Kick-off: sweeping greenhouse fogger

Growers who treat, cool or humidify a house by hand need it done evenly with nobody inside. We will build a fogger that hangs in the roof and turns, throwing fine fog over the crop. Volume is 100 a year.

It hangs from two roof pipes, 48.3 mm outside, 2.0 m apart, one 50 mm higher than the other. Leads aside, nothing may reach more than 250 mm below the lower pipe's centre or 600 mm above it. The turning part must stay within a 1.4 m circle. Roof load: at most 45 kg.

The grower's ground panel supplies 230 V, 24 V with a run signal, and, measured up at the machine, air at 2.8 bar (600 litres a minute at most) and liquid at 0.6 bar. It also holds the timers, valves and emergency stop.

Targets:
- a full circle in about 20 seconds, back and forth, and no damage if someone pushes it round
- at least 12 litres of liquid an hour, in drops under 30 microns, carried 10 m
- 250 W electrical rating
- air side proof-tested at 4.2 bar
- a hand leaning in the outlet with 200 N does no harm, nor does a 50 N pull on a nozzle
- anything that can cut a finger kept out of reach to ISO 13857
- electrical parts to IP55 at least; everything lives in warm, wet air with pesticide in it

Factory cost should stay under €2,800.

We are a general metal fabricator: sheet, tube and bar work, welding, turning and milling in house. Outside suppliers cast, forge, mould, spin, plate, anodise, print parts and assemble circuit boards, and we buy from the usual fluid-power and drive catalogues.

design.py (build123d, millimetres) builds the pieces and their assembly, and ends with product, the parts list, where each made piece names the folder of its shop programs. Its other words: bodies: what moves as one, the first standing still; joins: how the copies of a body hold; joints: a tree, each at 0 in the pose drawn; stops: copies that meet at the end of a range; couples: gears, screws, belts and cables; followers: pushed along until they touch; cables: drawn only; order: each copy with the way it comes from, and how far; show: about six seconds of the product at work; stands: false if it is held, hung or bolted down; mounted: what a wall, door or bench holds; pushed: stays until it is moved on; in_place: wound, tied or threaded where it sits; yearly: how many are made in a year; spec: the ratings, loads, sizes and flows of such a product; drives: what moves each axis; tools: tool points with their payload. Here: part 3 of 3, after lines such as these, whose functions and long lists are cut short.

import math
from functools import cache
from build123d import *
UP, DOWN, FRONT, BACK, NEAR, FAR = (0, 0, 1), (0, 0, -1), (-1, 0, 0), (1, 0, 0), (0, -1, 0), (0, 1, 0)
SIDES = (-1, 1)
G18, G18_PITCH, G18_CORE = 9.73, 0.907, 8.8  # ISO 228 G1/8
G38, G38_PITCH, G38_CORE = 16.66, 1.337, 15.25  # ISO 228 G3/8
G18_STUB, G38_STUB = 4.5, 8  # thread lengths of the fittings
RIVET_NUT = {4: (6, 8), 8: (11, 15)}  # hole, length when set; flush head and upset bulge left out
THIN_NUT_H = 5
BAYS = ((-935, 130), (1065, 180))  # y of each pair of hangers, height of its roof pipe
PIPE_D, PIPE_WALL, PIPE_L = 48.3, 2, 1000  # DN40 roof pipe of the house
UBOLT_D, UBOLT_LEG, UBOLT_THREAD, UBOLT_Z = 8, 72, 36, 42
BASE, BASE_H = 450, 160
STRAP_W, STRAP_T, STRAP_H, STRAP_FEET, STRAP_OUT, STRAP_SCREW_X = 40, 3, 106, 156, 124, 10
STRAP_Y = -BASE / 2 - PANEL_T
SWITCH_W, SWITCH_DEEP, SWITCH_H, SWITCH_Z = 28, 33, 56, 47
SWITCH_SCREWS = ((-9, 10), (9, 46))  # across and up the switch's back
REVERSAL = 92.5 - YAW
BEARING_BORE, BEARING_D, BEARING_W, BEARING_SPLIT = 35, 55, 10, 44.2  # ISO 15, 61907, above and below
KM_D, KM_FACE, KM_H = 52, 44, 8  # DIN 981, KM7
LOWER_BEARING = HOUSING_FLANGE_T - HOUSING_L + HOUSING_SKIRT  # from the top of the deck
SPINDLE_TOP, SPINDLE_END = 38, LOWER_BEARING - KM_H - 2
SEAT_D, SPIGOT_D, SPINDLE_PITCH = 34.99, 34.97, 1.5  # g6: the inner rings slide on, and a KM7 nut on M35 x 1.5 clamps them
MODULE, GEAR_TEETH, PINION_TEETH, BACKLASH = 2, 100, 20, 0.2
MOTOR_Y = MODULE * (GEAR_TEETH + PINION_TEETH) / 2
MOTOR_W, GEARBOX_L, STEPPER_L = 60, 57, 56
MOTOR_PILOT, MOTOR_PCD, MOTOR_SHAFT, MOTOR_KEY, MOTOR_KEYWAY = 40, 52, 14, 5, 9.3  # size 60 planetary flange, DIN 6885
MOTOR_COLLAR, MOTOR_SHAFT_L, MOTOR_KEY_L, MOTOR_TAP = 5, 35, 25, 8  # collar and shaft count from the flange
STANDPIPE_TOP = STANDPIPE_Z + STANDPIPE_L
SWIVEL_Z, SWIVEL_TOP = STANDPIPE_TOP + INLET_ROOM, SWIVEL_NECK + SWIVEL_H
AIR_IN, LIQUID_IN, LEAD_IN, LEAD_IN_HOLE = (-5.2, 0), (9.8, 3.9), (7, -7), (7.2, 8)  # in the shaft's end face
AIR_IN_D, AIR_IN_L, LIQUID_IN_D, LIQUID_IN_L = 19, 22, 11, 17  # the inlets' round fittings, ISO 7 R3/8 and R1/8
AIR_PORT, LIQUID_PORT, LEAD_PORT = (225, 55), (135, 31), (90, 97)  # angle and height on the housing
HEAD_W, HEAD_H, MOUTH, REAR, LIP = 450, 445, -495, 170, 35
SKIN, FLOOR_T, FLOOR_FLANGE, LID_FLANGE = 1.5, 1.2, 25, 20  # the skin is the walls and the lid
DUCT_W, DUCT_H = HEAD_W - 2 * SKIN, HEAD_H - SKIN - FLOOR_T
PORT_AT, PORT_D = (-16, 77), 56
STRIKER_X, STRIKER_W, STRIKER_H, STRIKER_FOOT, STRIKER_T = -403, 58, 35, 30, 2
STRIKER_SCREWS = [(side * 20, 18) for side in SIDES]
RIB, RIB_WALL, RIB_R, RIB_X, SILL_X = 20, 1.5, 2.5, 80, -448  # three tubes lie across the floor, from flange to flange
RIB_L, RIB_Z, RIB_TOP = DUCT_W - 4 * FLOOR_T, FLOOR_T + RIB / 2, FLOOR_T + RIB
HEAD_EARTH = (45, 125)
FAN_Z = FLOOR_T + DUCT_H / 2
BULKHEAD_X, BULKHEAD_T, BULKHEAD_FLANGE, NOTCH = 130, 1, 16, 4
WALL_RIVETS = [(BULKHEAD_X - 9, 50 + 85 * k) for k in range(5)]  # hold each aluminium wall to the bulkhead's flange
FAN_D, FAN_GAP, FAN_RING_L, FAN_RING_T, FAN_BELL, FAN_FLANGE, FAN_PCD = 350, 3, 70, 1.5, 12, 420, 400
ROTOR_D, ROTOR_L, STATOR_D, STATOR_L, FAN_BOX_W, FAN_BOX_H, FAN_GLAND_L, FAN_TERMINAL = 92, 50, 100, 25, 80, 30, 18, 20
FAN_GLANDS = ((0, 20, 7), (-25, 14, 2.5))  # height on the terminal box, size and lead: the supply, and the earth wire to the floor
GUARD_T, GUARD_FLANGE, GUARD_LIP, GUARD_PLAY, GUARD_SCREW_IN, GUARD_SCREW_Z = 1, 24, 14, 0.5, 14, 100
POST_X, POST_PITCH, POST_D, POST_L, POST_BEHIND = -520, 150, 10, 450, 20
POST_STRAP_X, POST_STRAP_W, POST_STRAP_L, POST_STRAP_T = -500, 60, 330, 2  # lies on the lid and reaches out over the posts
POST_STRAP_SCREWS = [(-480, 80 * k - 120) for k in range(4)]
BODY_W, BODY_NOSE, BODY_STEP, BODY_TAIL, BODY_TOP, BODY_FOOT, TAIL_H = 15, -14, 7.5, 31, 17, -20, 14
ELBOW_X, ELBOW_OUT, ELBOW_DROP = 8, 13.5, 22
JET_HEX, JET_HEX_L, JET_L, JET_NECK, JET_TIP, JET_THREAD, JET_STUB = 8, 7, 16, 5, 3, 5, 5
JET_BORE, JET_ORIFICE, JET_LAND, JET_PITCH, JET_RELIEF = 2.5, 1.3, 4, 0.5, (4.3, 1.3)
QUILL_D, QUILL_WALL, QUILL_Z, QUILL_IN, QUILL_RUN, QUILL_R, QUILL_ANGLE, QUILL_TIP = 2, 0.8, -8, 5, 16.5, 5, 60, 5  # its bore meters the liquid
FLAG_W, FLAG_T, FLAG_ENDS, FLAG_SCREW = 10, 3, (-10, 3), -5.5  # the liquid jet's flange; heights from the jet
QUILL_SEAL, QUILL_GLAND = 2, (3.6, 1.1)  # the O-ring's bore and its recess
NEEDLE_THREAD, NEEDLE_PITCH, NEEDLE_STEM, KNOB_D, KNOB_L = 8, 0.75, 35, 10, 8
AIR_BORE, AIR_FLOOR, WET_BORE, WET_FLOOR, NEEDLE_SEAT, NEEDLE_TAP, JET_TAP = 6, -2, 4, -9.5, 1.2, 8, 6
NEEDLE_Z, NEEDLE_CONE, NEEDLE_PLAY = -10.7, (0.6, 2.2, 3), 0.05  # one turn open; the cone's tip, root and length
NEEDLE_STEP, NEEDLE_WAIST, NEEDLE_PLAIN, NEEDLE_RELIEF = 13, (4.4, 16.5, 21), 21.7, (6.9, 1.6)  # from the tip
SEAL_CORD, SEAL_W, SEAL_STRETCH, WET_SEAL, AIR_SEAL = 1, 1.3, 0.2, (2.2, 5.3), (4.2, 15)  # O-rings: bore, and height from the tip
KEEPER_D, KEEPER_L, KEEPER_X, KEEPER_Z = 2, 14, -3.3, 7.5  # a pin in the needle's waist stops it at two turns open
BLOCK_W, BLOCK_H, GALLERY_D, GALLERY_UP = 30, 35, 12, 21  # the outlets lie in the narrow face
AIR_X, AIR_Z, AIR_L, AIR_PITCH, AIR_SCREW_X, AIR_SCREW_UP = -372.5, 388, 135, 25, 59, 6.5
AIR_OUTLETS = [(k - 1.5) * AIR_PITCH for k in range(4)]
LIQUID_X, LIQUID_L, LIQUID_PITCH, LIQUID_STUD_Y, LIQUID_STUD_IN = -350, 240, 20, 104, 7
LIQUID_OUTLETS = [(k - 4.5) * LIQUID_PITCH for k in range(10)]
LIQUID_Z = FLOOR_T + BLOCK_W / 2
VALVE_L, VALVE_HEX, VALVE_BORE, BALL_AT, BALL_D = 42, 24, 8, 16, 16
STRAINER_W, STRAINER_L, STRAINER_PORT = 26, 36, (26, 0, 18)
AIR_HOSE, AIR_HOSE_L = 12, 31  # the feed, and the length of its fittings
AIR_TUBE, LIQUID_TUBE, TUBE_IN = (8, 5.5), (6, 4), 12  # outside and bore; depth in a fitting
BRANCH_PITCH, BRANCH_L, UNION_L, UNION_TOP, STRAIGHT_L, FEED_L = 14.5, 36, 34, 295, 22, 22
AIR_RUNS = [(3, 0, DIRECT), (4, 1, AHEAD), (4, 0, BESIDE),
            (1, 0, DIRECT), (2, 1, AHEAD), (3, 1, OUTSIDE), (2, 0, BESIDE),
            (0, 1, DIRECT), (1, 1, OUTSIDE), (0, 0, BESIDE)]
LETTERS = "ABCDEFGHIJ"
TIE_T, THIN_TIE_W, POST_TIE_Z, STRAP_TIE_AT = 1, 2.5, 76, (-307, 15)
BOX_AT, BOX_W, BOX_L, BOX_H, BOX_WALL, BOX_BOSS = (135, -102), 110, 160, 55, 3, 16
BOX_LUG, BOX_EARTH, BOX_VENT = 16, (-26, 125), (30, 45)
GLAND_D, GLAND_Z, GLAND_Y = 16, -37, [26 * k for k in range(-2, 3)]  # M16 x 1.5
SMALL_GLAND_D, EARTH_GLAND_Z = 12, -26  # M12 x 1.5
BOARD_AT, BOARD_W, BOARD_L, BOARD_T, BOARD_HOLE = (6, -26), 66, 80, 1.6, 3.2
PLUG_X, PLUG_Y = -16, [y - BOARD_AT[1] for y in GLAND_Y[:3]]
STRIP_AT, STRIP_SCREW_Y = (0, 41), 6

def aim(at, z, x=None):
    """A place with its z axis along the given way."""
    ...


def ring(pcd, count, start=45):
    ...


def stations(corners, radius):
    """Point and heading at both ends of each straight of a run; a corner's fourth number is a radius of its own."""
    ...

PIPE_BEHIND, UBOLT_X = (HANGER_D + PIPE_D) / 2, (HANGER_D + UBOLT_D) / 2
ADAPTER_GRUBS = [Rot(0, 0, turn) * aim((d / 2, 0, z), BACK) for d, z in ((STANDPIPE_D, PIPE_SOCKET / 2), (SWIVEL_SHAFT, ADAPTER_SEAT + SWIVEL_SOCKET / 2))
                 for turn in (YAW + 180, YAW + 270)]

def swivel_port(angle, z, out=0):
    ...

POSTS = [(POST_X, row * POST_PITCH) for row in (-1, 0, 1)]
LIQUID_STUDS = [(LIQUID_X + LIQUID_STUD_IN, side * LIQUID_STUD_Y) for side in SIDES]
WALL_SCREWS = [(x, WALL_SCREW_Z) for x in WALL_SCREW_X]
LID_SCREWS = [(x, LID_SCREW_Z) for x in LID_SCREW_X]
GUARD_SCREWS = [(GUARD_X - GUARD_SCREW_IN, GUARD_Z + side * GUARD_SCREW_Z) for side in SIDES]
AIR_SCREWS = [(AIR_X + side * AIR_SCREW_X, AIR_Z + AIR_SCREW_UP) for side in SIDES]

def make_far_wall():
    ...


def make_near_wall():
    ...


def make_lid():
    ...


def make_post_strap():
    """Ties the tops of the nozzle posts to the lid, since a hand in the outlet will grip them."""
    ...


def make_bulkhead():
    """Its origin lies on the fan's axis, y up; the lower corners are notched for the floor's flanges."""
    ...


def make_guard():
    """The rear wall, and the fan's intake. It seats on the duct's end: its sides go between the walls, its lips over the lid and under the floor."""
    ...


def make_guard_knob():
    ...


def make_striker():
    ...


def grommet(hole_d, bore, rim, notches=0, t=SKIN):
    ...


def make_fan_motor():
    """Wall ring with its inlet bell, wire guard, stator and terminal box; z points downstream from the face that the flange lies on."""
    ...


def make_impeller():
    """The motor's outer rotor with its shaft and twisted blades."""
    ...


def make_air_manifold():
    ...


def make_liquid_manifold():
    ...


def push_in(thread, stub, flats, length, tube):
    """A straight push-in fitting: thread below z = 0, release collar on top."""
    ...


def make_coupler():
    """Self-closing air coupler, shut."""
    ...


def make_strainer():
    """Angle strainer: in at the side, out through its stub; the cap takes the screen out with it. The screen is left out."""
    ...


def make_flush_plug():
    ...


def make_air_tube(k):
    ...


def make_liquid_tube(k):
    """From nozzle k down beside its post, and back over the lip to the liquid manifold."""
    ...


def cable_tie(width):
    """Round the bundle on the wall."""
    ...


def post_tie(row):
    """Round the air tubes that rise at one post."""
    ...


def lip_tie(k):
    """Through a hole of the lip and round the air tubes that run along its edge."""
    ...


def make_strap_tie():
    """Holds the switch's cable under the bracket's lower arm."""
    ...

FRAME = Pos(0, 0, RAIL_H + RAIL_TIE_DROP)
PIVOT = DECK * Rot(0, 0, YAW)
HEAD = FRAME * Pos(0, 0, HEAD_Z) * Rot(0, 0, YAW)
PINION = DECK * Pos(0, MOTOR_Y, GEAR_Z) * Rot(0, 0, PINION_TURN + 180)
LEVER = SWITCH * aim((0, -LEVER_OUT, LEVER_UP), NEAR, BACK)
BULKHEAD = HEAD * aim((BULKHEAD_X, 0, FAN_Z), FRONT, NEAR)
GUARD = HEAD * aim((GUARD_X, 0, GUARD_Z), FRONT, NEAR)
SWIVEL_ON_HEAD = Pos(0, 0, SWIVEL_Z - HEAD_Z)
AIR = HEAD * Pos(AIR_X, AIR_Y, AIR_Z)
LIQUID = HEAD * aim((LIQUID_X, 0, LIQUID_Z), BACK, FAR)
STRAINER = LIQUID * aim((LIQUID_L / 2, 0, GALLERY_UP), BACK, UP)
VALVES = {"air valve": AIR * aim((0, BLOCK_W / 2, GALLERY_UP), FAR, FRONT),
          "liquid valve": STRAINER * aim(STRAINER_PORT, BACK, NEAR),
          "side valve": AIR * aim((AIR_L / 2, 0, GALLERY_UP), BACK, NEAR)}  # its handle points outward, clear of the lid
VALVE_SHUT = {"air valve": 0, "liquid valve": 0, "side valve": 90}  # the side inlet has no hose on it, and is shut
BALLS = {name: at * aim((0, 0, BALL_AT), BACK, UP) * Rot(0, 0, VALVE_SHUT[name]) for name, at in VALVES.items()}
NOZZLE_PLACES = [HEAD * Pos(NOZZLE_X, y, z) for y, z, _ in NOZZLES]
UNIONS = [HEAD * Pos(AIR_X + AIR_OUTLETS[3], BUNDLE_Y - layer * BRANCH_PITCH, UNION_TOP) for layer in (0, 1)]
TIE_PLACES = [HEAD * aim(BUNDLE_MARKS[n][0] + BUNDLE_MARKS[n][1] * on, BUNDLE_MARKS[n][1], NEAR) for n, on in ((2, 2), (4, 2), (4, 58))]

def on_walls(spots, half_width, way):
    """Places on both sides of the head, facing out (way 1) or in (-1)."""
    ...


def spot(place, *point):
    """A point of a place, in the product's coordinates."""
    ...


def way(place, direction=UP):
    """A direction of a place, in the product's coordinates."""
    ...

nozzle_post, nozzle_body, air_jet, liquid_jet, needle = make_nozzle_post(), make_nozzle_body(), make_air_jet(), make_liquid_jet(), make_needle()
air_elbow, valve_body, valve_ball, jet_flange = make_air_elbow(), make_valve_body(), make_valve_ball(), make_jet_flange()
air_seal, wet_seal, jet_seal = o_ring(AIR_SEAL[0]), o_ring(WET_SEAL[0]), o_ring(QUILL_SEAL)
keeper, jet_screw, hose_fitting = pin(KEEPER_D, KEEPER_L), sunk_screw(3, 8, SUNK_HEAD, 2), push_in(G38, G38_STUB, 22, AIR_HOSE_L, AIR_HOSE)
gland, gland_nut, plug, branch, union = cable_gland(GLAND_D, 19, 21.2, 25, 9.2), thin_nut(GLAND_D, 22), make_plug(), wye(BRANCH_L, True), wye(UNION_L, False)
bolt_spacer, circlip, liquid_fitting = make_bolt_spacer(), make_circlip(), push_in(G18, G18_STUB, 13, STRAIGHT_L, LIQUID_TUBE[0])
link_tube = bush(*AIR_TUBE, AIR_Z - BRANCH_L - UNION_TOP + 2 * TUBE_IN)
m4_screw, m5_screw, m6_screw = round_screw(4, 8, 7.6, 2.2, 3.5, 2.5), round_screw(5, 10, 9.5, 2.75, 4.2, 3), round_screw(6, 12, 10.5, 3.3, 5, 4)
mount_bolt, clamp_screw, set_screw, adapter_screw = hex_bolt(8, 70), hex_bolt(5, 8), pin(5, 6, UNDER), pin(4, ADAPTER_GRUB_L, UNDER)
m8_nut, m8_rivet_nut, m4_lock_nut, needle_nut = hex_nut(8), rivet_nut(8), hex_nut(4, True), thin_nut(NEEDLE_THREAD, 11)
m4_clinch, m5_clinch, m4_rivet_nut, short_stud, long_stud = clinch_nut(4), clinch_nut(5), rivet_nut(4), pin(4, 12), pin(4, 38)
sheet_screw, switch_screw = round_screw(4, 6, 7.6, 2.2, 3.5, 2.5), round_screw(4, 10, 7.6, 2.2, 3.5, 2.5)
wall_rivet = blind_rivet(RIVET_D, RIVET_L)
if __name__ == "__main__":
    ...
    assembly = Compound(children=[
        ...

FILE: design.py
        HEAD * Pos(STRIKER_X, 0) * make_striker(),  # Striker-1
        *[HEAD * Pos(STRIKER_X + x, y, FLOOR_T) * m4_clinch for x, y in STRIKER_SCREWS],  # Striker nut
        *[HEAD * aim((STRIKER_X + x, y, -STRIKER_T), DOWN) * sheet_screw for x, y in STRIKER_SCREWS],  # Striker screw
        HEAD * aim((0, -DUCT_W / 2, 0), NEAR, BACK) * make_near_wall(),  # Near wall-1
        HEAD * aim((0, HEAD_W / 2, 0), NEAR, BACK) * make_far_wall(),  # Far wall-1
        HEAD * Pos(0, 0, HEAD_H) * make_lid(),  # Lid-1
        *[HEAD * aim((x, y, HEAD_H - SKIN), DOWN) * m4_clinch for x, y in POST_STRAP_SCREWS],  # Post strap nut
        HEAD * Pos(0, 0, HEAD_H) * make_post_strap(),  # Post strap-1
        *[HEAD * Pos(x, y, HEAD_H + POST_STRAP_T) * sheet_screw for x, y in POST_STRAP_SCREWS],  # Post strap screw
        *[at * wall_rivet for at in on_walls(WALL_RIVETS, HEAD_W / 2, 1)],  # Wall rivet
        *[at * m4_clinch for at in on_walls(LID_SCREWS, DUCT_W / 2, -1)],  # Wall nut
        *[at * sheet_screw for at in on_walls(LID_SCREWS, HEAD_W / 2 + SKIN, 1)],  # Top screw
        BULKHEAD * make_bulkhead(),  # Bulkhead-1
        HEAD * aim((PORT_AT[0], -DUCT_W / 2, PORT_AT[1]), NEAR) * grommet(PORT_D, PORT_D - 4, PORT_D + 10, 14),  # Port edging-1
        GUARD * make_guard(),  # Guard-1
        GUARD * Rot(180, 0, 0) * make_guard_knob(),  # Guard knob-1
        GUARD * Pos(0, 0, GUARD_T) * m5_screw,  # Knob screw-1
        *[at * m4_clinch for at in on_walls(WALL_SCREWS, DUCT_W / 2 - FLOOR_T, -1)],  # Floor nut
        *[at * m4_clinch for at in on_walls(GUARD_SCREWS, DUCT_W / 2 - GUARD_T, -1)],  # Guard nut
        *[at * sheet_screw for at in on_walls(WALL_SCREWS, HEAD_W / 2, 1)],  # Wall screw
        *[at * sheet_screw for at in on_walls(GUARD_SCREWS, HEAD_W / 2, 1)],  # Guard screw

        BULKHEAD * make_fan_motor(),  # Fan motor-1
        BULKHEAD * make_impeller(),  # Impeller-1
        *[BULKHEAD * Pos(x, y, BULKHEAD_T) * m5_clinch for x, y in ring(FAN_PCD, 4)],  # Fan nut
        *[BULKHEAD * aim((x, y, -FAN_RING_T), DOWN) * m5_screw for x, y in ring(FAN_PCD, 4)],  # Fan screw

        *[HEAD * Pos(x, y, FLOOR_T) * nozzle_post for x, y in POSTS],  # Nozzle post
        *[HEAD * aim((x, y, 0), DOWN) * m5_screw for x, y in POSTS],  # Post screw
        *[at * nozzle_body for at in NOZZLE_PLACES],  # Nozzle body
        *[at * aim((BODY_NOSE, 0, 0), FRONT, FAR) * air_jet for at in NOZZLE_PLACES],  # Air jet
        *[at * Pos(BODY_NOSE + QUILL_IN, 0, QUILL_Z) * liquid_jet for at in NOZZLE_PLACES],  # Liquid jet
        *[at * Pos(BODY_NOSE, 0, QUILL_Z) * jet_flange for at in NOZZLE_PLACES],  # Jet flange
        *[at * aim((BODY_NOSE + QUILL_GLAND[1] / 2, 0, QUILL_Z), FRONT) * jet_seal for at in NOZZLE_PLACES],  # Jet seal
        *[at * aim((BODY_NOSE - FLAG_T, 0, QUILL_Z + FLAG_SCREW), FRONT) * jet_screw for at in NOZZLE_PLACES],  # Jet screw
        *[at * Pos(0, 0, NEEDLE_Z) * needle for at in NOZZLE_PLACES],  # Needle
        *[at * Pos(0, 0, NEEDLE_Z + AIR_SEAL[1]) * air_seal for at in NOZZLE_PLACES],  # O ring
        *[at * Pos(0, 0, NEEDLE_Z + WET_SEAL[1]) * wet_seal for at in NOZZLE_PLACES],  # Stem seal
        *[at * aim((KEEPER_X, -KEEPER_L / 2, KEEPER_Z), FAR) * keeper for at in NOZZLE_PLACES],  # Needle pin
        *[at * Pos(0, 0, BODY_TOP) * needle_nut for at in NOZZLE_PLACES],  # Needle nut
        *[at * aim((POST_BEHIND + POST_D / 2 + 8, 0, 0), BACK) * clamp_screw for at in NOZZLE_PLACES],  # Nozzle screw
        *[at * Pos(ELBOW_X, -BODY_W / 2) * air_elbow for at in NOZZLE_PLACES],  # Air elbow
        *[at * aim((0, 0, BODY_FOOT), DOWN, BACK) * liquid_fitting for at in NOZZLE_PLACES],  # Nozzle fitting

        AIR * make_air_manifold(),  # Air manifold-1
        *[HEAD * aim((x, -DUCT_W / 2, z), FAR) * m4_screw for x, z in AIR_SCREWS],  # Manifold screw
        AIR * aim((-AIR_L / 2, 0, GALLERY_UP), FRONT, UP) * make_coupler(),  # Coupler-1
        *[AIR * Pos(x, 0) * Rot(0, 0, 90) * branch for x in AIR_OUTLETS],  # Branch fitting
        *[at * union for at in UNIONS],  # Union fitting
        *[at * Pos(0, 0, -TUBE_IN) * link_tube for at in UNIONS],  # Link tube
        LIQUID * make_liquid_manifold(),  # Liquid manifold-1
        *[HEAD * Pos(x, y) * long_stud for x, y in LIQUID_STUDS],  # Manifold stud
        *[HEAD * Pos(x, y, FLOOR_T + BLOCK_W) * m4_lock_nut for x, y in LIQUID_STUDS],  # Manifold nut
        *[LIQUID * aim((x, 0, 0), DOWN) * liquid_fitting for x in LIQUID_OUTLETS],  # Outlet fitting
        LIQUID * aim((-LIQUID_L / 2, 0, GALLERY_UP), FRONT) * make_flush_plug(),  # Flush plug-1
        STRAINER * make_strainer(),  # Strainer-1
        *[at * valve_body for at in VALVES.values()],  # Valve body
        *[at * valve_ball for at in BALLS.values()],  # Valve ball
        VALVES["air valve"] * Pos(0, 0, VALVE_L) * hose_fitting,  # Air inlet-1
        VALVES["liquid valve"] * Pos(0, 0, VALVE_L) * push_in(G38, G38_STUB, 19, FEED_L, LIQUID_TUBE[0]),  # Liquid inlet-1
        VALVES["side valve"] * Pos(0, 0, VALVE_L) * hose_fitting,  # Side inlet-1
        HEAD * make_air_tube(0),  # Air tube A-1
        HEAD * make_air_tube(1),  # Air tube B-1
        HEAD * make_air_tube(2),  # Air tube C-1
        HEAD * make_air_tube(3),  # Air tube D-1
        HEAD * make_air_tube(4),  # Air tube E-1
        HEAD * make_air_tube(5),  # Air tube F-1
        HEAD * make_air_tube(6),  # Air tube G-1
        HEAD * make_air_tube(7),  # Air tube H-1
        HEAD * make_air_tube(8),  # Air tube I-1
        HEAD * make_air_tube(9),  # Air tube J-1
        HEAD * make_liquid_tube(0),  # Liquid tube A-1
        HEAD * make_liquid_tube(1),  # Liquid tube B-1
        HEAD * make_liquid_tube(2),  # Liquid tube C-1
        HEAD * make_liquid_tube(3),  # Liquid tube D-1
        HEAD * make_liquid_tube(4),  # Liquid tube E-1
        HEAD * make_liquid_tube(5),  # Liquid tube F-1
        HEAD * make_liquid_tube(6),  # Liquid tube G-1
        HEAD * make_liquid_tube(7),  # Liquid tube H-1
        HEAD * make_liquid_tube(8),  # Liquid tube I-1
        HEAD * make_liquid_tube(9),  # Liquid tube J-1
        *[at * cable_tie(3.6) for at in TIE_PLACES[:2]],  # White tie
        TIE_PLACES[2] * cable_tie(4.8),  # Black tie-1
        HEAD * post_tie(0),  # Post tie A-1
        HEAD * post_tie(1),  # Post tie B-1
        HEAD * post_tie(2),  # Post tie C-1
        HEAD * lip_tie(0),  # Lip tie A-1
        HEAD * lip_tie(1),  # Lip tie B-1
        FRAME * Pos(0, STRAP_TIE_AT[0]) * make_strap_tie(),  # Strap tie-1
    ])


# ---------------------------------------------------------------- product
def copies(name, last, first=1):
    return [f"{name}-{k}" for k in range(first, last + 1)]


def made(material, finish, *names):
    return {name: {"folder": name.lower().replace(" ", "_"), "material": material, "finish": finish} for name in names}


def standard(size, *names, grade=304):
    return {name: {"bought": size, "material": f"stainless steel {grade}", "finish": "stainless steel"} for name in names}


def bought(what, finish, grams=None, **more):
    return {"bought": what, "finish": finish, **({"grams": grams} if grams else {}), **more}


def thread(male, d, pitch, start, end):
    return {"male": male, "d": d, "pitch": pitch, "from": list(start), "to": list(end)}


def put(what, side=None, travel=40, place=FRAME):
    """A step of the order; side is the way it comes from, as the place sees it."""
    return {"put": [what] if isinstance(what, str) else what, **({"from": way(place, side), "travel": travel} if side else {})}


def group(name, *steps):
    return {"group": name, "steps": list(steps)}


def hinge(name, on, place, **more):
    return {"name": name, "type": "hinge", "on": on, "moves": more.pop("moves", name), "at": spot(place), "axis": way(place), **more}


def cable(d, finish, fixed=(), turning=(), bend=3.2):
    """A cable through corners on the frame, then on the head, bent no tighter than three diameters."""
    corners = [*[spot(FRAME, *p) for p in fixed], *[spot(HEAD, *p) for p in turning]]
    marks = stations(corners, bend * d)
    bodies = ["frame" if (k + 1) // 2 < len(fixed) else "head" for k in range(len(marks))]
    return {"d": d, "finish": finish, "through": [[body, [round(v, 2) for v in at], [round(v, 4) for v in heading]] for body, (at, heading) in zip(bodies, marks)]}


def feed_hose(d, fixed=(), turning=()):
    """A black hose, bent no tighter than four diameters."""
    return cable(d, "black rubber", fixed, turning, 4.1)


def along_rail(lane):
    """A lead's corners from the near roof pipe along the underside of the right rail and under the cross member."""
    y, pipe_z = BAYS[0][0] + PIPE_BEHIND, BAYS[0][1]
    return [(PIPE_L / 2, y - 30, pipe_z + 10 * lane), (300, y - 30, pipe_z - 8 + 10 * lane), (255, y - 15 + 10 * lane, pipe_z - 62), (180, y + 10 * lane, pipe_z - 72),
            (182 + 10 * lane, y + 35 + 10 * lane, -68), (207 + 9.5 * lane, y + 130, -56), (207 + 9.5 * lane, -330, -56), (178 + 10 * lane, -165, -58)]


def up_standpipe(lane, z, inlet, rise, end):
    """From the corner under a lane of the standpipe up, and across in the adapter to an inlet of the swivel's shaft."""
    return [(*lane, z), (*lane, STANDPIPE_TOP + 2), (*inlet, STANDPIPE_TOP + rise), (*inlet, SWIVEL_Z + end)]


def off_swivel(at, *outs):
    """Points on the head, straight out from a port of the swivel's housing."""
    return [spot(SWIVEL_ON_HEAD * swivel_port(*at, out)) for out in outs]


def at_gland(k, x):
    return x, BOX_AT[1] + GLAND_Y[k], BASE_H + GLAND_Z

def nozzle_steps(n):
    return [group(f"needle {n}", put(f"Needle-{n}"), put(f"Needle nut-{n}", DOWN, 35), put([f"O ring-{n}", f"Stem seal-{n}"], DOWN, 20)),
            group(f"liquid jet {n}", put(f"Liquid jet-{n}"), put(f"Jet flange-{n}", BACK, 10, HEAD), put(f"Jet seal-{n}", BACK, 10, HEAD)),
            group(f"nozzle {n}", put(f"Nozzle body-{n}"), put(f"Air jet-{n}", FRONT, 15, HEAD), put(f"@liquid jet {n}", FRONT, 25, HEAD), put(f"Jet screw-{n}", FRONT, 15, HEAD),
                  put(f"@needle {n}", UP, 30), put([f"Needle pin-{n}", f"Air elbow-{n}"], NEAR, 16, HEAD), put(f"Nozzle fitting-{n}", DOWN, 15), put(f"Nozzle screw-{n}", BACK, 15, HEAD))]


STAINLESS = "stainless steel"
SWEEP_MOTOR = "stepper gear motor 24 V 1 A 0.5 N m, size 60, with planetary gearbox 10:1, IP65"
FAN_MOTOR = "ring fan 350 with outer-rotor motor 230 V 120 W 1650 rpm, balanced G6.3, IP55, wire guard, run capacitor and thermal cut-out"
ROTARY_UNION = "rotary union for air 12 and liquid 6, 10 bar, FKM seals, with slip ring 4 x 10 A 250 V, IP65"
LIMIT_SWITCH = "limit switch with die-cast base and adjustable roller lever, two-way, spring return, IP65, 24 V 1 A"
BEARING = "deep-groove ball bearing 61907-2RS, 35 x 55 x 10, stainless"
BALL_VALVE = "mini ball valve G3/8 male-female, 16 bar, PTFE seats, wing handle"
G18_MALE, G38_MALE = thread(True, G18, G18_PITCH, (0, 0, 0), (0, 0, -G18_STUB)), thread(True, G38, G38_PITCH, (0, 0, 0), (0, 0, -G38_STUB))
BLUE_TUBE = bought("polyurethane tube 8 x 5.5, 10 bar", "#2f8fe6 plastic", material="TPU", flexible=True)
AIR_TUBES, LIQUID_TUBES = [f"Air tube {c}-1" for c in LETTERS], [f"Liquid tube {c}-1" for c in LETTERS]
AIR_SOURCES = [f"Branch fitting-{5 - level}" if level > 1 else f"Union fitting-{layer + 1}" for level, layer, _ in AIR_RUNS]
THIN_TIES = {"Post tie A": "C", "Post tie B": "G", "Post tie C": "J", "Lip tie A": "H", "Lip tie B": "H"}  # each with one of the air tubes that it holds
TIES = {"White tie-1": "B", "White tie-2": "B", "Black tie-1": "B", **{f"{name}-1": tube for name, tube in THIN_TIES.items()}}
LIQUID_LANE, FAN_LANE = (7.5, 3.5), (5.5, -5.5)  # in the standpipe; the air hose rises straight to its inlet
FAN_BOX_X = BULKHEAD_X - ROTOR_L - 1 - STATOR_L - FAN_BOX_H / 2
LIQUID_FEED_Y = LIQUID_L / 2 + STRAINER_PORT[2]
PLUG_FACE, STRIP_FACE = BOX_AT[0] + BOARD_AT[0] + PLUG_X - 5.2, BOX_AT[0] + STRIP_AT[0] - 12
HEAD_COUNTS = {
    1: ["Spindle", "Spindle nut", "Bearing inner ring", "Lower bearing inner ring", "Bearing sleeve", "V ring", "Dowel", "Turntable gear", "Pipe bush",
        "Swivel housing", "Swivel air fitting", "Swivel liquid fitting", "Grommet", "Drive pin", "Floor", "Doubler", "Sill", "Striker", "Near wall", "Far wall", "Lid",
        "Bulkhead", "Port edging", "Guard", "Guard knob", "Knob screw", "Fan motor", "Air manifold", "Coupler", "Liquid manifold", "Flush plug", "Strainer",
        "Air inlet", "Liquid inlet", "Side inlet", "Post strap"],
    2: ["Striker nut", "Striker screw", "Manifold screw", "Union fitting", "Link tube", "Manifold stud", "Manifold nut", "Floor rib"],
    3: ["Nozzle post", "Post foot", "Post screw", "Valve body"],
    4: ["Gear screw", "Floor screw", "Guard nut", "Guard screw", "Fan nut", "Fan screw", "Branch fitting", "Post strap nut", "Post strap screw"],
    10: ["Wall rivet", "Floor nut", "Wall screw", "Wall nut", "Top screw", "Nozzle body", "Air jet", "Liquid jet", "Jet flange", "Jet seal", "Jet screw", "Needle", "O ring", "Stem seal",
         "Needle pin", "Needle nut", "Nozzle screw", "Air elbow", "Nozzle fitting", "Outlet fitting"]}

pieces = {
    **made("galvanised steel S250GD", "zinc steel", "Rail"),
    **made("galvanised steel DX51D", "zinc steel", "Cross member", "Hanger"),
    **made("stainless steel 304", STAINLESS, "Foot bar", "Top bar", "Panel bar", "Cross bar", "Corner post", "Deck", "Side panel", "Switch bracket", "Floor", "Doubler",
           "Striker", "Bulkhead", "Guard", "Nozzle post", "Post strap", "Bolt spacer",
           "Bed plate", "Motor plate", "Gear fence", "Floor rib", "Sill", "Post foot", "Standpipe", "Pipe holder", "Drive pin", "Jet flange"),
    **made("stainless steel 303", STAINLESS, "Spindle", "Bearing sleeve", "Pinion"),
    **made("stainless steel 316", STAINLESS, "Liquid jet"),
    **made("aluminium 5754-H22", "aluminium", "Near wall", "Far wall", "Lid"),  # anodised before the nuts are pressed in
    **made("acetal (POM)", "white plastic", "Liquid manifold"),
    **made("aluminium 6061-T6", "aluminium", "Bearing housing", "Turntable gear", "Air manifold"),
    **made("brass C360", "chrome", "Nozzle body", "Air jet", "Needle"),
    **made("FR4", "green", "Sweep board"),
    **made("aluminium 6061-T6", "aluminium", "Swivel adapter"),
    # Machine screws go in with medium thread locker, but for the few that carry earth; fittings and air jets with thread sealant, or PTFE tape in the acetal manifold
    **standard("ISO4017 M8x70", "Mount bolt"), **standard("ISO7089 M8", "Washer"), **standard("ISO4032 M8", "Clamp nut"),
    **standard("TAPPING 4.2x13", "Lid screw"), **standard("TAPPING 2.9x9.5", "Board screw"),
    **standard("ISO7380 M4x6", "Striker screw", "Wall screw", "Top screw", "Guard screw", "Post strap screw"), **standard("ISO7380 M4x8", "Manifold screw"),
    **standard("ISO7380 M4x10", "Switch screw", "Panel screw"), **standard("ISO7380 M4x12", "Bracket screw"), **standard("ISO10642 M3x8", "Jet screw"),
    **standard("ISO7380 M5x10", "Motor screw", "Plate screw", "Holder screw", "Fan screw", "Knob screw", "Post screw"), **standard("ISO7380 M6x12", "Housing screw"),
    **standard("ISO4762 M5x16", "Gear screw"), **standard("ISO4762 M6x16", "Floor screw"), **standard("ISO4026 M5x6", "Set screw"),
    **standard("ISO4017 M5x8", "Nozzle screw"), **standard("ISO10511 M4", "Box nut", "Earth nut", "Manifold nut"),
    **standard("ISO2338 4x16", "Dowel"), **standard("ISO4026 M4x6", "Adapter screw"),
    # Clinch parts are of hardened stainless, since they must be harder than the sheet
    **standard("CLINCH M4", "Floor nut", "Wall nut", "Guard nut", "Striker nut", "Post strap nut", grade=420), **standard("CLINCH M5", "Fan nut", grade=420),
    **standard("STUD M4x12", "Box stud", "Earth stud", grade=420), **standard("STUD M4x38", "Manifold stud", grade=420),
    "Bearing outer ring": bought(BEARING, "steel", 47),
    "Bearing inner ring": bought(BEARING, "steel", 31),
    "Lower bearing outer ring": bought(BEARING, "steel", 47),
    "Lower bearing inner ring": bought(BEARING, "steel", 31),
    **{name: {"bought": f"ORING {bore}x{SEAL_CORD}", "material": "rubber FKM"} for name, bore in (("O ring", AIR_SEAL[0]), ("Stem seal", WET_SEAL[0]), ("Jet seal", QUILL_SEAL))},
    "Needle pin": bought("coiled roll pin ISO 8750 2 x 14, stainless", STAINLESS, material="stainless steel 304"),
    "Wall rivet": bought("blind rivet 4 x 8, stainless", STAINLESS, material="stainless steel 304"),
    "Roof pipe": bought("the greenhouse's roof pipe, DN40", "zinc steel", material="mild steel S235"),
    "Saddle": bought("pressed saddle of a greenhouse cross clamp 48 x 28", "zinc steel", material="mild steel S235"),
    "U bolt": bought("U-bolt M8 for 28 pipe", "zinc steel", material="mild steel S235",
                     threads=[thread(True, UBOLT_D, 1.25, (side * UBOLT_X, UBOLT_LEG - UBOLT_THREAD, 0), (side * UBOLT_X, UBOLT_LEG, 0)) for side in SIDES]),
    "Rivet nut": bought("blind rivet nut M8, flush head, stainless", STAINLESS, 5, threads=[thread(False, 8, 1.25, (0, 0, 0), (0, 0, RIVET_NUT[8][1]))]),
    "Panel nut": bought("blind rivet nut M4, flush head, stainless", STAINLESS, 1, threads=[thread(False, 4, 0.7, (0, 0, 0), (0, 0, RIVET_NUT[4][1]))]),
    "Hanger cap": bought("end cap for 28 tube", "light grey plastic", material="rubber EPDM"),
    "Rail tie": bought("cable tie 4.8", "black plastic", material="PA6", flexible=True),
    "Circlip": bought("circlip DIN 472 55 x 2", "blackened steel", material="spring steel", flexible=True),
    "Spindle nut": bought("self-locking shaft nut KM7 M35 x 1.5", STAINLESS, 60, threads=[thread(False, BEARING_BORE, SPINDLE_PITCH, (0, 0, 0), (0, 0, -KM_H))]),
    "V ring": bought("V-ring seal VA-60", "black rubber", material="rubber FKM"),
    "Sweep motor": bought(SWEEP_MOTOR, "black paint", 1500, threads=[thread(False, 5, 0.8, (x, y, 0), (x, y, -MOTOR_TAP)) for x, y in ring(MOTOR_PCD, 4)]),
    "Sweep shaft": bought(SWEEP_MOTOR, "steel", 55),
    "Limit switch": bought(LIMIT_SWITCH, "#b5b0a0 plastic", 130, threads=[thread(False, 4, 0.7, (x, 0, z), (x, -9, z)) for x, z in SWITCH_SCREWS]),
    "Switch lever": bought(LIMIT_SWITCH, "zinc steel", 40),
    "Fan motor": bought(FAN_MOTOR, "black paint", 3500),
    "Impeller": bought(FAN_MOTOR, "black paint", 1300),
    "Guard knob": bought("mushroom knob 25 with M5 insert", "black plastic", 9, threads=[thread(False, 5, 0.8, (0, 0, 0), (0, 0, 11))]),
    "Swivel shaft": bought(ROTARY_UNION, STAINLESS, 400, threads=[thread(False, d, pitch, (*at, 0), (*at, stub + 3)) for at, d, pitch, stub
                                                                 in ((AIR_IN, G38, G38_PITCH, G38_STUB), (LIQUID_IN, G18, G18_PITCH, G18_STUB))]),
    "Swivel housing": bought(ROTARY_UNION, "black paint", 550, threads=[thread(False, d, pitch, spot(swivel_port(*at)), spot(swivel_port(*at, -stub - 3))) for at, d, pitch, stub
                                                                       in ((AIR_PORT, G38, G38_PITCH, G38_STUB), (LIQUID_PORT, G18, G18_PITCH, G18_STUB))]),
    "Pipe bush": bought("flanged plain bush 28 x 30 x 12", "white plastic", material="acetal (POM)"),
    "Junction box": bought("junction box 160 x 110 x 55 with outside lugs, IP66", "light grey plastic", material="PC V0"),
    "Box lid": bought("gasketed cover 160 x 110, IP66", "light grey plastic", material="PC V0"),
    "Gland": {"bought": "GLAND M16"},
    "Gland nut": bought("lock nut M16 x 1.5, 22 across flats", "nickel", 6, threads=[thread(False, GLAND_D, 1.5, (0, 0, 0), (0, 0, THIN_NUT_H))]),
    "Earth gland": {"bought": "GLAND M12"},
    "Box vent": bought("breather and drain M12 x 1.5, IP66", "light grey plastic", 3, threads=[thread(True, SMALL_GLAND_D, 1.5, (0, 0, 0), (0, 0, -10))]),
    "Small gland nut": bought("lock nut M12 x 1.5, 17 across flats", "nickel", 4, threads=[thread(False, SMALL_GLAND_D, 1.5, (0, 0, 0), (0, 0, THIN_NUT_H))]),
    "Plug": bought("coded plug connector with header, 4 poles, 3.81 pitch, 160 V 8 A", "green plastic", 5),
    "Terminal strip": bought("terminal block, 3 poles L N PE, 450 V 16 A", "white plastic", 25),
    "Grommet": bought("grommet 10 x 16", "black rubber", material="rubber EPDM"),
    "Port edging": bought("notched edge grommet for a 56 hole", "black rubber", material="rubber EPDM"),
    "Needle nut": bought("hexagon lock nut M8 x 0.75", "nickel", 2, threads=[thread(False, NEEDLE_THREAD, NEEDLE_PITCH, (0, 0, 0), (0, 0, THIN_NUT_H))]),
    "Air elbow": bought("push-in swivel elbow G1/8 x 8", "black plastic", 12, threads=[thread(True, G18, G18_PITCH, (0, 0, 0), (0, G18_STUB, 0))]),
    "Nozzle fitting": bought("push-in fitting G1/8 x 6 with anti-drip check, opens at 0.3 bar, FKM", "brass", 14, threads=[G18_MALE]),  # its poppet is left out
    "Strainer": bought("angle strainer G3/8 male-female, 200 mesh (0.08), 10 bar", "nickel", 120,
                       threads=[G38_MALE, thread(False, G38, G38_PITCH, STRAINER_PORT, spot(Pos(STRAINER_PORT), -G38_STUB - 2, 0, 0))]),
    "Swivel air inlet": bought("push-in fitting R3/8 x 12, round with inner hexagon", "brass", 20, threads=[G38_MALE]),
    "Swivel liquid inlet": bought("push-in fitting R1/8 x 6, round with inner hexagon", "brass", 7, threads=[G18_MALE]),
    "Swivel air fitting": bought("push-in fitting G3/8 x 12", "brass", 25, threads=[G38_MALE]),
    "Swivel liquid fitting": bought("push-in fitting G1/8 x 6", "brass", 12, threads=[G18_MALE]),
    "Outlet fitting": bought("push-in fitting G1/8 x 6", "brass", 12, threads=[G18_MALE]),
    "Branch fitting": bought("push-in swivel Y branch G1/8 x 8", "black plastic", 20, threads=[thread(True, G18, G18_PITCH, (0, 0, 0), (0, 0, G18_STUB))]),
    "Union fitting": bought("push-in Y union 8", "black plastic", 10),
    "Air inlet": bought("push-in fitting G3/8 x 12", "brass", 25, threads=[G38_MALE]),
    "Liquid inlet": bought("push-in fitting G3/8 x 6", "brass", 30, threads=[G38_MALE]),
    "Side inlet": bought("push-in fitting G3/8 x 12", "#2340b8 plastic", 25, threads=[G38_MALE]),
    "Coupler": bought("self-closing air coupler G3/8", "black plastic", 45, threads=[G38_MALE]),
    "Flush plug": bought("hexagon blanking screw G3/8 with seal", STAINLESS, 30, threads=[G38_MALE]),
    "Valve body": bought(BALL_VALVE, "bronze", 85, threads=[G38_MALE, thread(False, G38, G38_PITCH, (0, 0, VALVE_L), (0, 0, VALVE_L - G38_STUB - 2))]),
    "Valve ball": bought(BALL_VALVE, "nickel", 20),
    "Link tube": BLUE_TUBE,
    **{f"Air tube {c}": BLUE_TUBE for c in LETTERS},
    **{f"Liquid tube {c}": bought("polyurethane tube 6 x 4, 10 bar", "white plastic", material="TPU", flexible=True) for c in LETTERS},
    "White tie": bought("cable tie 3.6", "white plastic", material="PA6", flexible=True),
    "Black tie": bought("cable tie 4.8", "black plastic", material="PA6", flexible=True),
    "Strap tie": bought("cable tie 4.8", "black plastic", material="PA6", flexible=True),
    **{name: bought("cable tie 2.5", "white plastic", material="PA6", flexible=True) for name in THIN_TIES},
}
pieces["Sill"]["folder"] = pieces["Floor rib"]["folder"]
pieces["Spindle"]["threads"] = [thread(True, BEARING_BORE, SPINDLE_PITCH, (0, 0, LOWER_BEARING + 2), (0, 0, SPINDLE_END))]
pieces["Air jet"]["threads"] = [thread(True, JET_THREAD, JET_PITCH, (0, 0, -JET_RELIEF[1]), (0, 0, -JET_STUB))]
pieces["Needle"]["threads"] = [thread(True, NEEDLE_THREAD, NEEDLE_PITCH, (0, 0, NEEDLE_STEM - NEEDLE_RELIEF[1]), (0, 0, NEEDLE_PLAIN))]
pieces["Nozzle body"]["threads"] = [thread(False, JET_THREAD, JET_PITCH, (BODY_NOSE, 0, 0), (BODY_NOSE + JET_TAP, 0, 0)),
                                    thread(False, NEEDLE_THREAD, NEEDLE_PITCH, (0, 0, BODY_TOP), (0, 0, BODY_TOP - NEEDLE_TAP))]

product = {
    "name": "Sweeping greenhouse fogger",
    "yearly": 100,
    "pieces": pieces,
    "bodies": {
        "frame": ["Rail-1"],
        "head": [*[c for count, names in HEAD_COUNTS.items() for name in names for c in copies(name, count)], "Earth stud-2", "Earth nut-2", *AIR_TUBES, *LIQUID_TUBES, *TIES],
        "pinion": ["Sweep shaft-1", "Pinion-1", "Set screw-1"],
        "fan": ["Impeller-1"],
        "switch": ["Switch lever-1"],
        **{name: [f"Valve ball-{k}"] for k, name in enumerate(VALVES, 1)}},
    "joins": [
        # MIG fillets on the frame, with the zinc ground off first and zinc paint after; TIG fillets on the base, stitches under the deck
        *[[member, rail, "weld"] for member in copies("Cross member", 2) for rail in copies("Rail", 2)],
        *[[f"Hanger-{k + 1}", f"Rail-{k % 2 + 1}", "weld"] for k in range(4)],
        *[[f"{bar}-{level}", side, "weld"] for bar in ("Panel bar", "Cross bar") for level, name in ((1, "Foot bar"), (2, "Top bar")) for side in copies(name, 2)],
        *[[f"Corner post-{k + 1}", f"{bar}-{k // 2 + 1}", "weld"] for k in range(4) for bar in ("Foot bar", "Top bar")],
        *[[bearer, other, "weld"] for bearer in copies("Cross bar", 4, 3) for other in ("Panel bar-2", "Cross bar-2", "Deck-1", "Bed plate-1")],
        *[["Deck-1", bar, "weld"] for bar in ("Top bar-1", "Top bar-2", "Panel bar-2", "Cross bar-2", "Gear fence-1")],
        # Spot welds on the doubler, TIG stitches on the head's ribs, its drive pin and the standpipe; rivets on the aluminium walls
        *[[tube, "Floor-1", "weld"] for tube in (*copies("Floor rib", 2), "Sill-1")],
        *[[rib, "Doubler-1", "weld"] for rib in copies("Floor rib", 2)], *[[foot, "Sill-1", "weld"] for foot in copies("Post foot", 3)],
        ["Doubler-1", "Floor-1", "weld"], ["Drive pin-1", "Doubler-1", "weld"], ["Standpipe-1", "Pipe holder-1", "weld"],
        *[[f"Wall rivet-{k + 1}", sheet, "crimp"] for k in range(10) for sheet in (("Near wall-1", "Far wall-1")[k // 5], "Bulkhead-1")],
        # Clinch nuts and studs hold by sheet that flows into their groove, not by interference
        *[[c, "Deck-1", "press"] for c in (*copies("Box stud", 2), "Earth stud-1")],
        *[[c, "Floor-1", "press"] for c in (*copies("Floor nut", 10), *copies("Striker nut", 2), *copies("Manifold stud", 2), "Earth stud-2")],
        *[[c, "Lid-1", "press"] for c in copies("Post strap nut", 4)],
        *[[c, "Guard-1", "press"] for c in copies("Guard nut", 4)], *[[c, "Bulkhead-1", "press"] for c in copies("Fan nut", 4)],
        *[[c, "Near wall-1", "press"] for c in copies("Wall nut", 5)], *[[c, "Far wall-1", "press"] for c in copies("Wall nut", 10, 6)],
        *[[f"{nut}-{k + 1}", f"{tube}-{k // each + 1}", "crimp"] for nut, tube, each in (("Rivet nut", "Foot bar", 2), ("Panel nut", "Panel bar", 4)) for k in range(2 * each)],
        *[[f"Hanger cap-{n}", f"Hanger-{n}", "press"] for n in range(1, 5)],
        *[[f"Needle pin-{n}", f"Nozzle body-{n}", "press"] for n in range(1, 11)],
        *[[c, "Spindle-1", "press"] for c in ("Dowel-1", "V ring-1", "Pipe bush-1")],
        *[[c, "Bearing housing-1", "press"] for c in ("Bearing outer ring-1", "Lower bearing outer ring-1")],
        *[[c, "Sweep board-1", "solder"] for c in copies("Plug", 3)],  # only the header is soldered, and the plug pulls out of it
        *[[f"Liquid jet-{n}", f"Jet flange-{n}", "solder"] for n in range(1, 11)],  # silver-brazed from the front, in a jig that holds the flange by its countersink and the tip in a notch
        *[[tube, end, "press"] for k, tube in enumerate(AIR_TUBES) for end in (AIR_SOURCES[k], f"Air elbow-{k + 1}")],
        *[[tube, f"{end}-{k + 1}", "press"] for k, tube in enumerate(LIQUID_TUBES) for end in ("Outlet fitting", "Nozzle fitting")],
        *[[f"Link tube-{n}", end, "press"] for n in (1, 2) for end in ("Branch fitting-4", f"Union fitting-{n}")],
        *[[tie, "Rail-2", "tie"] for tie in copies("Rail tie", 3)],
        ["Strap tie-1", "Switch bracket-1", "tie"],
        *[[tie, f"Air tube {tube}-1", "tie"] for tie, tube in TIES.items()]],  # each goes round several air tubes
    "joints": [
        hinge("sweep", "frame", PIVOT, moves="head"),
        hinge("pinion", "frame", PINION),
        hinge("fan", "head", BULKHEAD * Rot(180, 0, 0)),
        hinge("switch", "frame", LEVER, range=[-70, 70]),
        *[hinge(name, "head", at, range=[-VALVE_SHUT[name], 90 - VALVE_SHUT[name]], holds_by=[f"Valve body-{k}", f"Valve ball-{k}"]) for k, (name, at) in enumerate(BALLS.items(), 1)]],
    "stops": [{"joint": name, "at": end - VALVE_SHUT[name], "between": [f"Valve ball-{k}", f"Valve body-{k}"]} for k, name in enumerate(VALVES, 1) for end in (0, 90)],
    "couples": [{"follows": "pinion", "drive": "sweep", "ratio": -GEAR_TEETH / PINION_TEETH, "between": ["Pinion-1", "Turntable gear-1"]}],
    "followers": [{"joint": "switch", "between": ["Switch lever-1", "Striker-1"], "pushed": True}],  # the switch's own spring centres the lever again, from either side
    # Sweep: 0.3 N m running and 0.5 at most, through 10:1 and 5:1 at 80%; 150 rpm at the stepper gives 3 rpm; the seals take about 2 N m. Fan: 120 W at 1650 rpm.
    "drives": [{"joint": "sweep", "by": ["Sweep motor-1", "Sweep shaft-1"], "rated": 12, "peak": 20, "speed": 18, "brake": False},
               {"joint": "fan", "by": ["Fan motor-1", "Impeller-1"], "rated": 0.69, "peak": 1.2, "speed": 9900, "brake": False}],
    "tools": [{"on": "Air jet-5", "at": spot(NOZZLE_PLACES[4], BODY_NOSE - JET_L, 0, 0), "payload_kg": 0.2}],
    # The panel on the ground has the breaker, 30 mA trip, timers, solenoid valves and the stop button, whose contactor drops both supplies.
    # 230 V, 1.1 A (3.5 A starting): mains cable 3 x 1.0 - terminal strip - cable 3 x 0.75 up the standpipe - slip ring - cable 3 x 0.75 - fan motor with its cut-out.
    #   Earth goes from the strip through a gland to the deck's stud, and over two rings of the slip ring to the motor and the floor's stud;
    #   the ring lug and toothed washer under each earth nut are left out.
    #   One dry screw over a toothed washer, left out too, earths each wall from the floor, the lid and the guard from a wall and the bulkhead from the fan's ring
    # 24 V, 2 A fused on the board: control cable (24 V, 0 V, run, fault) - plug 1.
    #   Stepper, 1 A a phase at the peak: DRV8825, which loses 0.9 W and reaches 105 C in a house at 55 - plug 2 - motor cable 4 x 0.5.
    # 5 V, 25 mA from the board's regulator: controller; limit switch (make and break contact) - switch cable 4 x 0.34 - plug 3.
    "cables": [
        cable(7, "black rubber", [*along_rail(-1), (150, -150, 30), (20, -130, 60), at_gland(3, 20), at_gland(3, STRIP_FACE)]),
        cable(9, "black rubber", [(250, -330, -730), (228, -330, -68), (155, -160, -62), (110, -175, 45), (15, -170, 55), at_gland(0, 15), at_gland(0, PLUG_FACE)]),
        cable(7, "black rubber", [at_gland(4, STRIP_FACE), at_gland(4, 32), (34, -50, 48), *up_standpipe(FAN_LANE, 48, LEAD_IN, 12, LEAD_IN_HOLE[1])]),
        cable(7, "black rubber", turning=[*off_swivel(LEAD_PORT, 10, 60), (FAN_BOX_X, 92, FAN_Z), (FAN_BOX_X, FAN_TERMINAL, FAN_Z)]),
        cable(5, "black rubber", [at_gland(1, PLUG_FACE), at_gland(1, -45), (-45, 40, 120), (-35, 88, 55), (-52, 86, 20), (-46, 84, -20), (-50, 84, -90), (-92, 84, -90), (-92, 90, -22), (-56, 90, -22),
                                  (-56, 96, -78), (-94, 102, -78), (-84, 102, -28), (-8, MOTOR_Y - 8, 0), (-8, MOTOR_Y - 8, BASE_H - GEARBOX_L - STEPPER_L - 9)]),
        cable(6, "black rubber", [at_gland(2, PLUG_FACE), at_gland(2, 0), (0, -150, 40), (150, -184, 20), (188, -180, -60), (190, -246, -62), (140, -245, -52), (0, -248, 22),
                                  (0, STRAP_Y - STRAP_OUT - SWITCH_DEEP / 2, 8), (0, STRAP_Y - STRAP_OUT - SWITCH_DEEP / 2, SWITCH_Z - 16)]),
        cable(3.5, "green plastic", [(BOX_AT[0] + x, BOX_AT[1] + y, BASE_H + z) for x, y, z in (
            (STRIP_FACE - BOX_AT[0], 55, EARTH_GLAND_Z), (BOX_EARTH[0], 55, EARTH_GLAND_Z), (*BOX_EARTH, EARTH_GLAND_Z), (*BOX_EARTH, -10))]),
        cable(2.5, "green plastic", turning=[*[(FAN_BOX_X, y, FAN_Z + FAN_GLANDS[1][0]) for y in (FAN_TERMINAL, 70)], (*HEAD_EARTH, 40), (*HEAD_EARTH, 12)]),
        feed_hose(AIR_HOSE, [*along_rail(0), (130, -110, 16), (*AIR_IN, 22), (*AIR_IN, SWIVEL_Z - AIR_IN_L)]),
        feed_hose(AIR_HOSE, turning=[*off_swivel(AIR_PORT, AIR_HOSE_L, 265), (-210, -210, AIR_Z + GALLERY_UP), (-290, -95, AIR_Z + GALLERY_UP),
                                     (AIR_X, -95, AIR_Z + GALLERY_UP), (AIR_X, VALVE_L + AIR_HOSE_L - HEAD_W / 2, AIR_Z + GALLERY_UP)]),
        feed_hose(LIQUID_TUBE[0], [*along_rail(1), (135, -95, 30), (70, 0, 48), *up_standpipe(LIQUID_LANE, 48, LIQUID_IN, 15, -LIQUID_IN_L)]),
        feed_hose(LIQUID_TUBE[0], turning=[*off_swivel(LIQUID_PORT, STRAIGHT_L, 60), (-150, LIQUID_FEED_Y, LIQUID_Z),
                                           (LIQUID_X + GALLERY_UP + STRAINER_PORT[0] + VALVE_L + FEED_L, LIQUID_FEED_Y, LIQUID_Z)])],
    "order": [
        group("hanging frame", put(copies("Rail", 2)), put(copies("Cross member", 2), UP, 60), put(copies("Hanger", 4), UP), put([*copies("Bolt spacer", 4), *copies("Hanger cap", 4)], UP, 60)),
        group("deck", put("Deck-1"), put([*copies("Box stud", 2), "Earth stud-1"], UP), put("Gear fence-1", UP)),
        group("spindle", put("Spindle-1"), put("Dowel-1", UP)),
        # The upper bearing is pressed by its outer ring, the lower by a flat drift on both rings until it meets the sleeve
        group("pivot", put("Bearing housing-1"), put("Circlip-2", UP), put(["Bearing outer ring-1", "Bearing inner ring-1"], UP), put("Circlip-1", UP), put("@spindle", UP, 100),
              put("Bearing sleeve-1", DOWN, 80), put(["Lower bearing outer ring-1", "Lower bearing inner ring-1"], DOWN), put("Spindle nut-1", DOWN), put(["V ring-1", "Pipe bush-1"], UP)),
        group("standpipe", put("Pipe holder-1"), put("Standpipe-1", UP)),
        group("swivel", put(["Swivel housing-1", "Swivel shaft-1"]), put("Grommet-1", UP), put(["Swivel air inlet-1", "Swivel liquid inlet-1"], DOWN, 20),
              *[put(fitting, UP, 20, HEAD * swivel_port(*at)) for fitting, at in (("Swivel air fitting-1", AIR_PORT), ("Swivel liquid fitting-1", LIQUID_PORT))]),
        group("drive", put(["Sweep motor-1", "Sweep shaft-1"]), put("Motor plate-1", UP), put(copies("Motor screw", 4), UP), put("Pinion-1", UP), put("Set screw-1", FAR, 20, PINION)),
        group("switch", put(["Limit switch-1", "Switch lever-1"]), put("Switch bracket-1", FAR), put(copies("Switch screw", 2), FAR)),
        group("board", put("Sweep board-1"), put(copies("Plug", 3), DOWN)),
        group("box", put("Junction box-1"), put(copies("Gland", 5), FRONT), {"put": copies("Gland nut", 5), "path": [[8, 0, 0], [0, 0, -40]]},
              put("Earth gland-1", FAR), put("Small gland nut-1", NEAR, 10)),
        group("box lid", put("Box lid-1"), put("Box vent-1", DOWN), put("Small gland nut-2", UP)),
        group("base", put(copies("Foot bar", 2)), put(["Panel bar-1", "Cross bar-1"], UP), put(copies("Corner post", 4), UP), put(copies("Top bar", 2), UP),
              put(["Panel bar-2", "Cross bar-2"], UP), put(copies("Cross bar", 4, 3), UP), put("Bed plate-1", UP), put("@deck", UP),
              put(copies("Rivet nut", 4), DOWN), put(copies("Panel nut", 8), NEAR),
              put("@pivot", UP, 100), put(copies("Housing screw", 4), UP), put("@standpipe", DOWN, 240), put(copies("Holder screw", 2), DOWN),
              put("Turntable gear-1", UP), put(copies("Gear screw", 4), UP), put("@drive", DOWN, 200), put(copies("Plate screw", 4), DOWN),
              put("@box", DOWN, 180), put([*copies("Box nut", 2), "Earth nut-1"], DOWN, 70), put("@board", DOWN, 60), put("Terminal strip-1", DOWN, 60),
              put(copies("Board screw", 6), DOWN, 60), put("@box lid", DOWN), put(copies("Lid screw", 4), DOWN),
              put("Side panel-1", NEAR), put(copies("Panel screw", 4), NEAR), put("@switch", NEAR), put(copies("Bracket screw", 4), NEAR)),
        group("liquid manifold", put("Liquid manifold-1"), put(copies("Outlet fitting", 10), FRONT, 20, HEAD), put("Flush plug-1", NEAR, 20, HEAD),
              put("Strainer-1", FAR, 20, HEAD), put(["Valve body-2", "Valve ball-2"], BACK, 20, HEAD), put("Liquid inlet-1", BACK, 20, HEAD)),
        group("floor", put("Floor-1"), put(copies("Floor nut", 5), FAR, 10, HEAD), put(copies("Floor nut", 10, 6), NEAR, 10, HEAD),
              put(copies("Striker nut", 2), UP), put([*copies("Manifold stud", 2), "Earth stud-2"], DOWN, 50),
              put("Doubler-1", UP), put([*copies("Floor rib", 2), "Sill-1"], UP), put(copies("Post foot", 3), UP), put("Drive pin-1", UP),
              put("Striker-1", DOWN), put(copies("Striker screw", 2), DOWN),
              put("@liquid manifold", UP, 50), put([*copies("Manifold nut", 2), "Earth nut-2"], UP), put(copies("Nozzle post", 3), UP), put(copies("Post screw", 3), DOWN)),
        group("air manifold", put("Air manifold-1"), put(copies("Branch fitting", 4), DOWN), put("Coupler-1", FRONT, 20, HEAD),
              put(["Valve body-3", "Valve ball-3"], BACK, 20, HEAD), put("Side inlet-1", BACK, 20, HEAD)),
        group("near wall", put("Near wall-1"), put(copies("Wall nut", 5), FAR, 10, HEAD)),
        group("far wall", put("Far wall-1"), put(copies("Wall nut", 10, 6), NEAR, 10, HEAD)),
        group("lid", put("Lid-1"), put(copies("Post strap nut", 4), DOWN, 10)),
        group("hood", put("Bulkhead-1"), put(copies("Fan nut", 4), FRONT, 20, HEAD), put("@near wall", NEAR, 40, HEAD), put("@far wall", FAR, 40, HEAD),
              put(copies("Wall rivet", 5), NEAR, 20, HEAD), put(copies("Wall rivet", 10, 6), FAR, 20, HEAD),
              put("@lid", UP), put(copies("Top screw", 5), NEAR, 20, HEAD), put(copies("Top screw", 10, 6), FAR, 20, HEAD),
              put("Port edging-1", NEAR, 20, HEAD), put("@air manifold", NEAR, 40, HEAD), put(copies("Manifold screw", 2), FAR, 20, HEAD),
              put(["Valve body-1", "Valve ball-1"], FAR, 20, HEAD), put("Air inlet-1", FAR, 20, HEAD)),
        group("guard", put("Guard-1"), put(copies("Guard nut", 2), FAR, 10, HEAD), put(copies("Guard nut", 4, 3), NEAR, 10, HEAD),
              put("Guard knob-1", BACK, 20, HEAD), put("Knob screw-1", FRONT, 20, HEAD)),
        *[step for n in range(1, 11) for step in nozzle_steps(n)],
        group("fogger", put("@base"), put("@floor", UP), put(copies("Floor screw", 4), UP),
              put("Swivel adapter-1", UP), *[put(f"Adapter screw-{n}", UP, 25, at) for n, at in enumerate(ADAPTER_GRUBS[:2], 1)],
              put("@swivel", UP, 60), *[put(f"Adapter screw-{n}", UP, 25, at) for n, at in enumerate(ADAPTER_GRUBS[2:], 3)],
              put("@hood", UP, 460), put(copies("Wall screw", 5), NEAR, 20, HEAD), put(copies("Wall screw", 10, 6), FAR, 20, HEAD),
              put(["Fan motor-1", "Impeller-1"], BACK, 160, HEAD), put(copies("Fan screw", 4), BACK, 60, HEAD),
              put("@guard", BACK, 40, HEAD), put(copies("Guard screw", 2), NEAR, 20, HEAD), put(copies("Guard screw", 4, 3), FAR, 20, HEAD),
              *[put(f"@nozzle {n}", UP, 380) for n in range(1, 11)],
              put("Post strap-1", UP), put(copies("Post strap screw", 4), UP),
              put(copies("Link tube", 2), DOWN), put(copies("Union fitting", 2), DOWN),
              *[{"put": [tube], "in_place": "threaded"} for tube in (*AIR_TUBES, *LIQUID_TUBES)], {"put": [*TIES, "Strap tie-1"], "in_place": "tied"}),
        put(copies("Roof pipe", 2)), put("@hanging frame", DOWN, 450), put(copies("Saddle", 4), FAR), put(copies("U bolt", 8), NEAR, 100), put(copies("Clamp nut", 16), FAR),
        put("@fogger", UP, 100), put(copies("Washer", 4), DOWN), put(copies("Mount bolt", 4), DOWN, 80), {"put": copies("Rail tie", 3), "in_place": "tied"}],
    "show": [{"move": {"fan": 720}, "seconds": 0.5},
             {"move": {"sweep": REVERSAL - 3, "fan": 4680}, "seconds": 3, "steady": True},
             {"move": {"sweep": REVERSAL, "fan": 5760}, "seconds": 0.8, "steady": True},
             {"move": {"sweep": -130, "fan": 19440}, "seconds": 10.4, "steady": True}],
    "stands": False,
    "mounted": copies("Roof pipe", 2),
    "spec": {
        "grams": 48000,
        "volts": 230, "watts": 250,  # what fan and sweep draw from their supplies
        "loads": [{"on": "Sill-1", "newtons": 200, "way": DOWN, "at": spot(HEAD, SILL_X, 0, RIB_TOP)},  # a hand that leans in the mouth
                  {"joint": "sweep", "newton_metres": 20}, {"in": "Air manifold-1", "bar": 4.2}],  # the drive's peak; 1.5 times the working pressure
        "flows": [{"of": "air", "bar": 2.8, "in": spot(VALVES["air valve"], 0, 0, VALVE_L + AIR_HOSE_L - 2), "out": spot(NOZZLE_PLACES[2], BODY_NOSE - JET_L + 1, 0, 0),
                   "open": {"air valve": 0}, "shut": {"air valve": 90}, "bore": JET_ORIFICE},
                  {"of": "water", "bar": 0.6, "in": spot(VALVES["liquid valve"], 0, 0, VALVE_L + FEED_L - 2), "out": spot(NOZZLE_PLACES[7], BODY_NOSE + QUILL_IN + 1, 0, QUILL_Z),
                   "open": {"liquid valve": 0}, "shut": {"liquid valve": 90}, "bore": QUILL_D - 2 * QUILL_WALL}]},
}
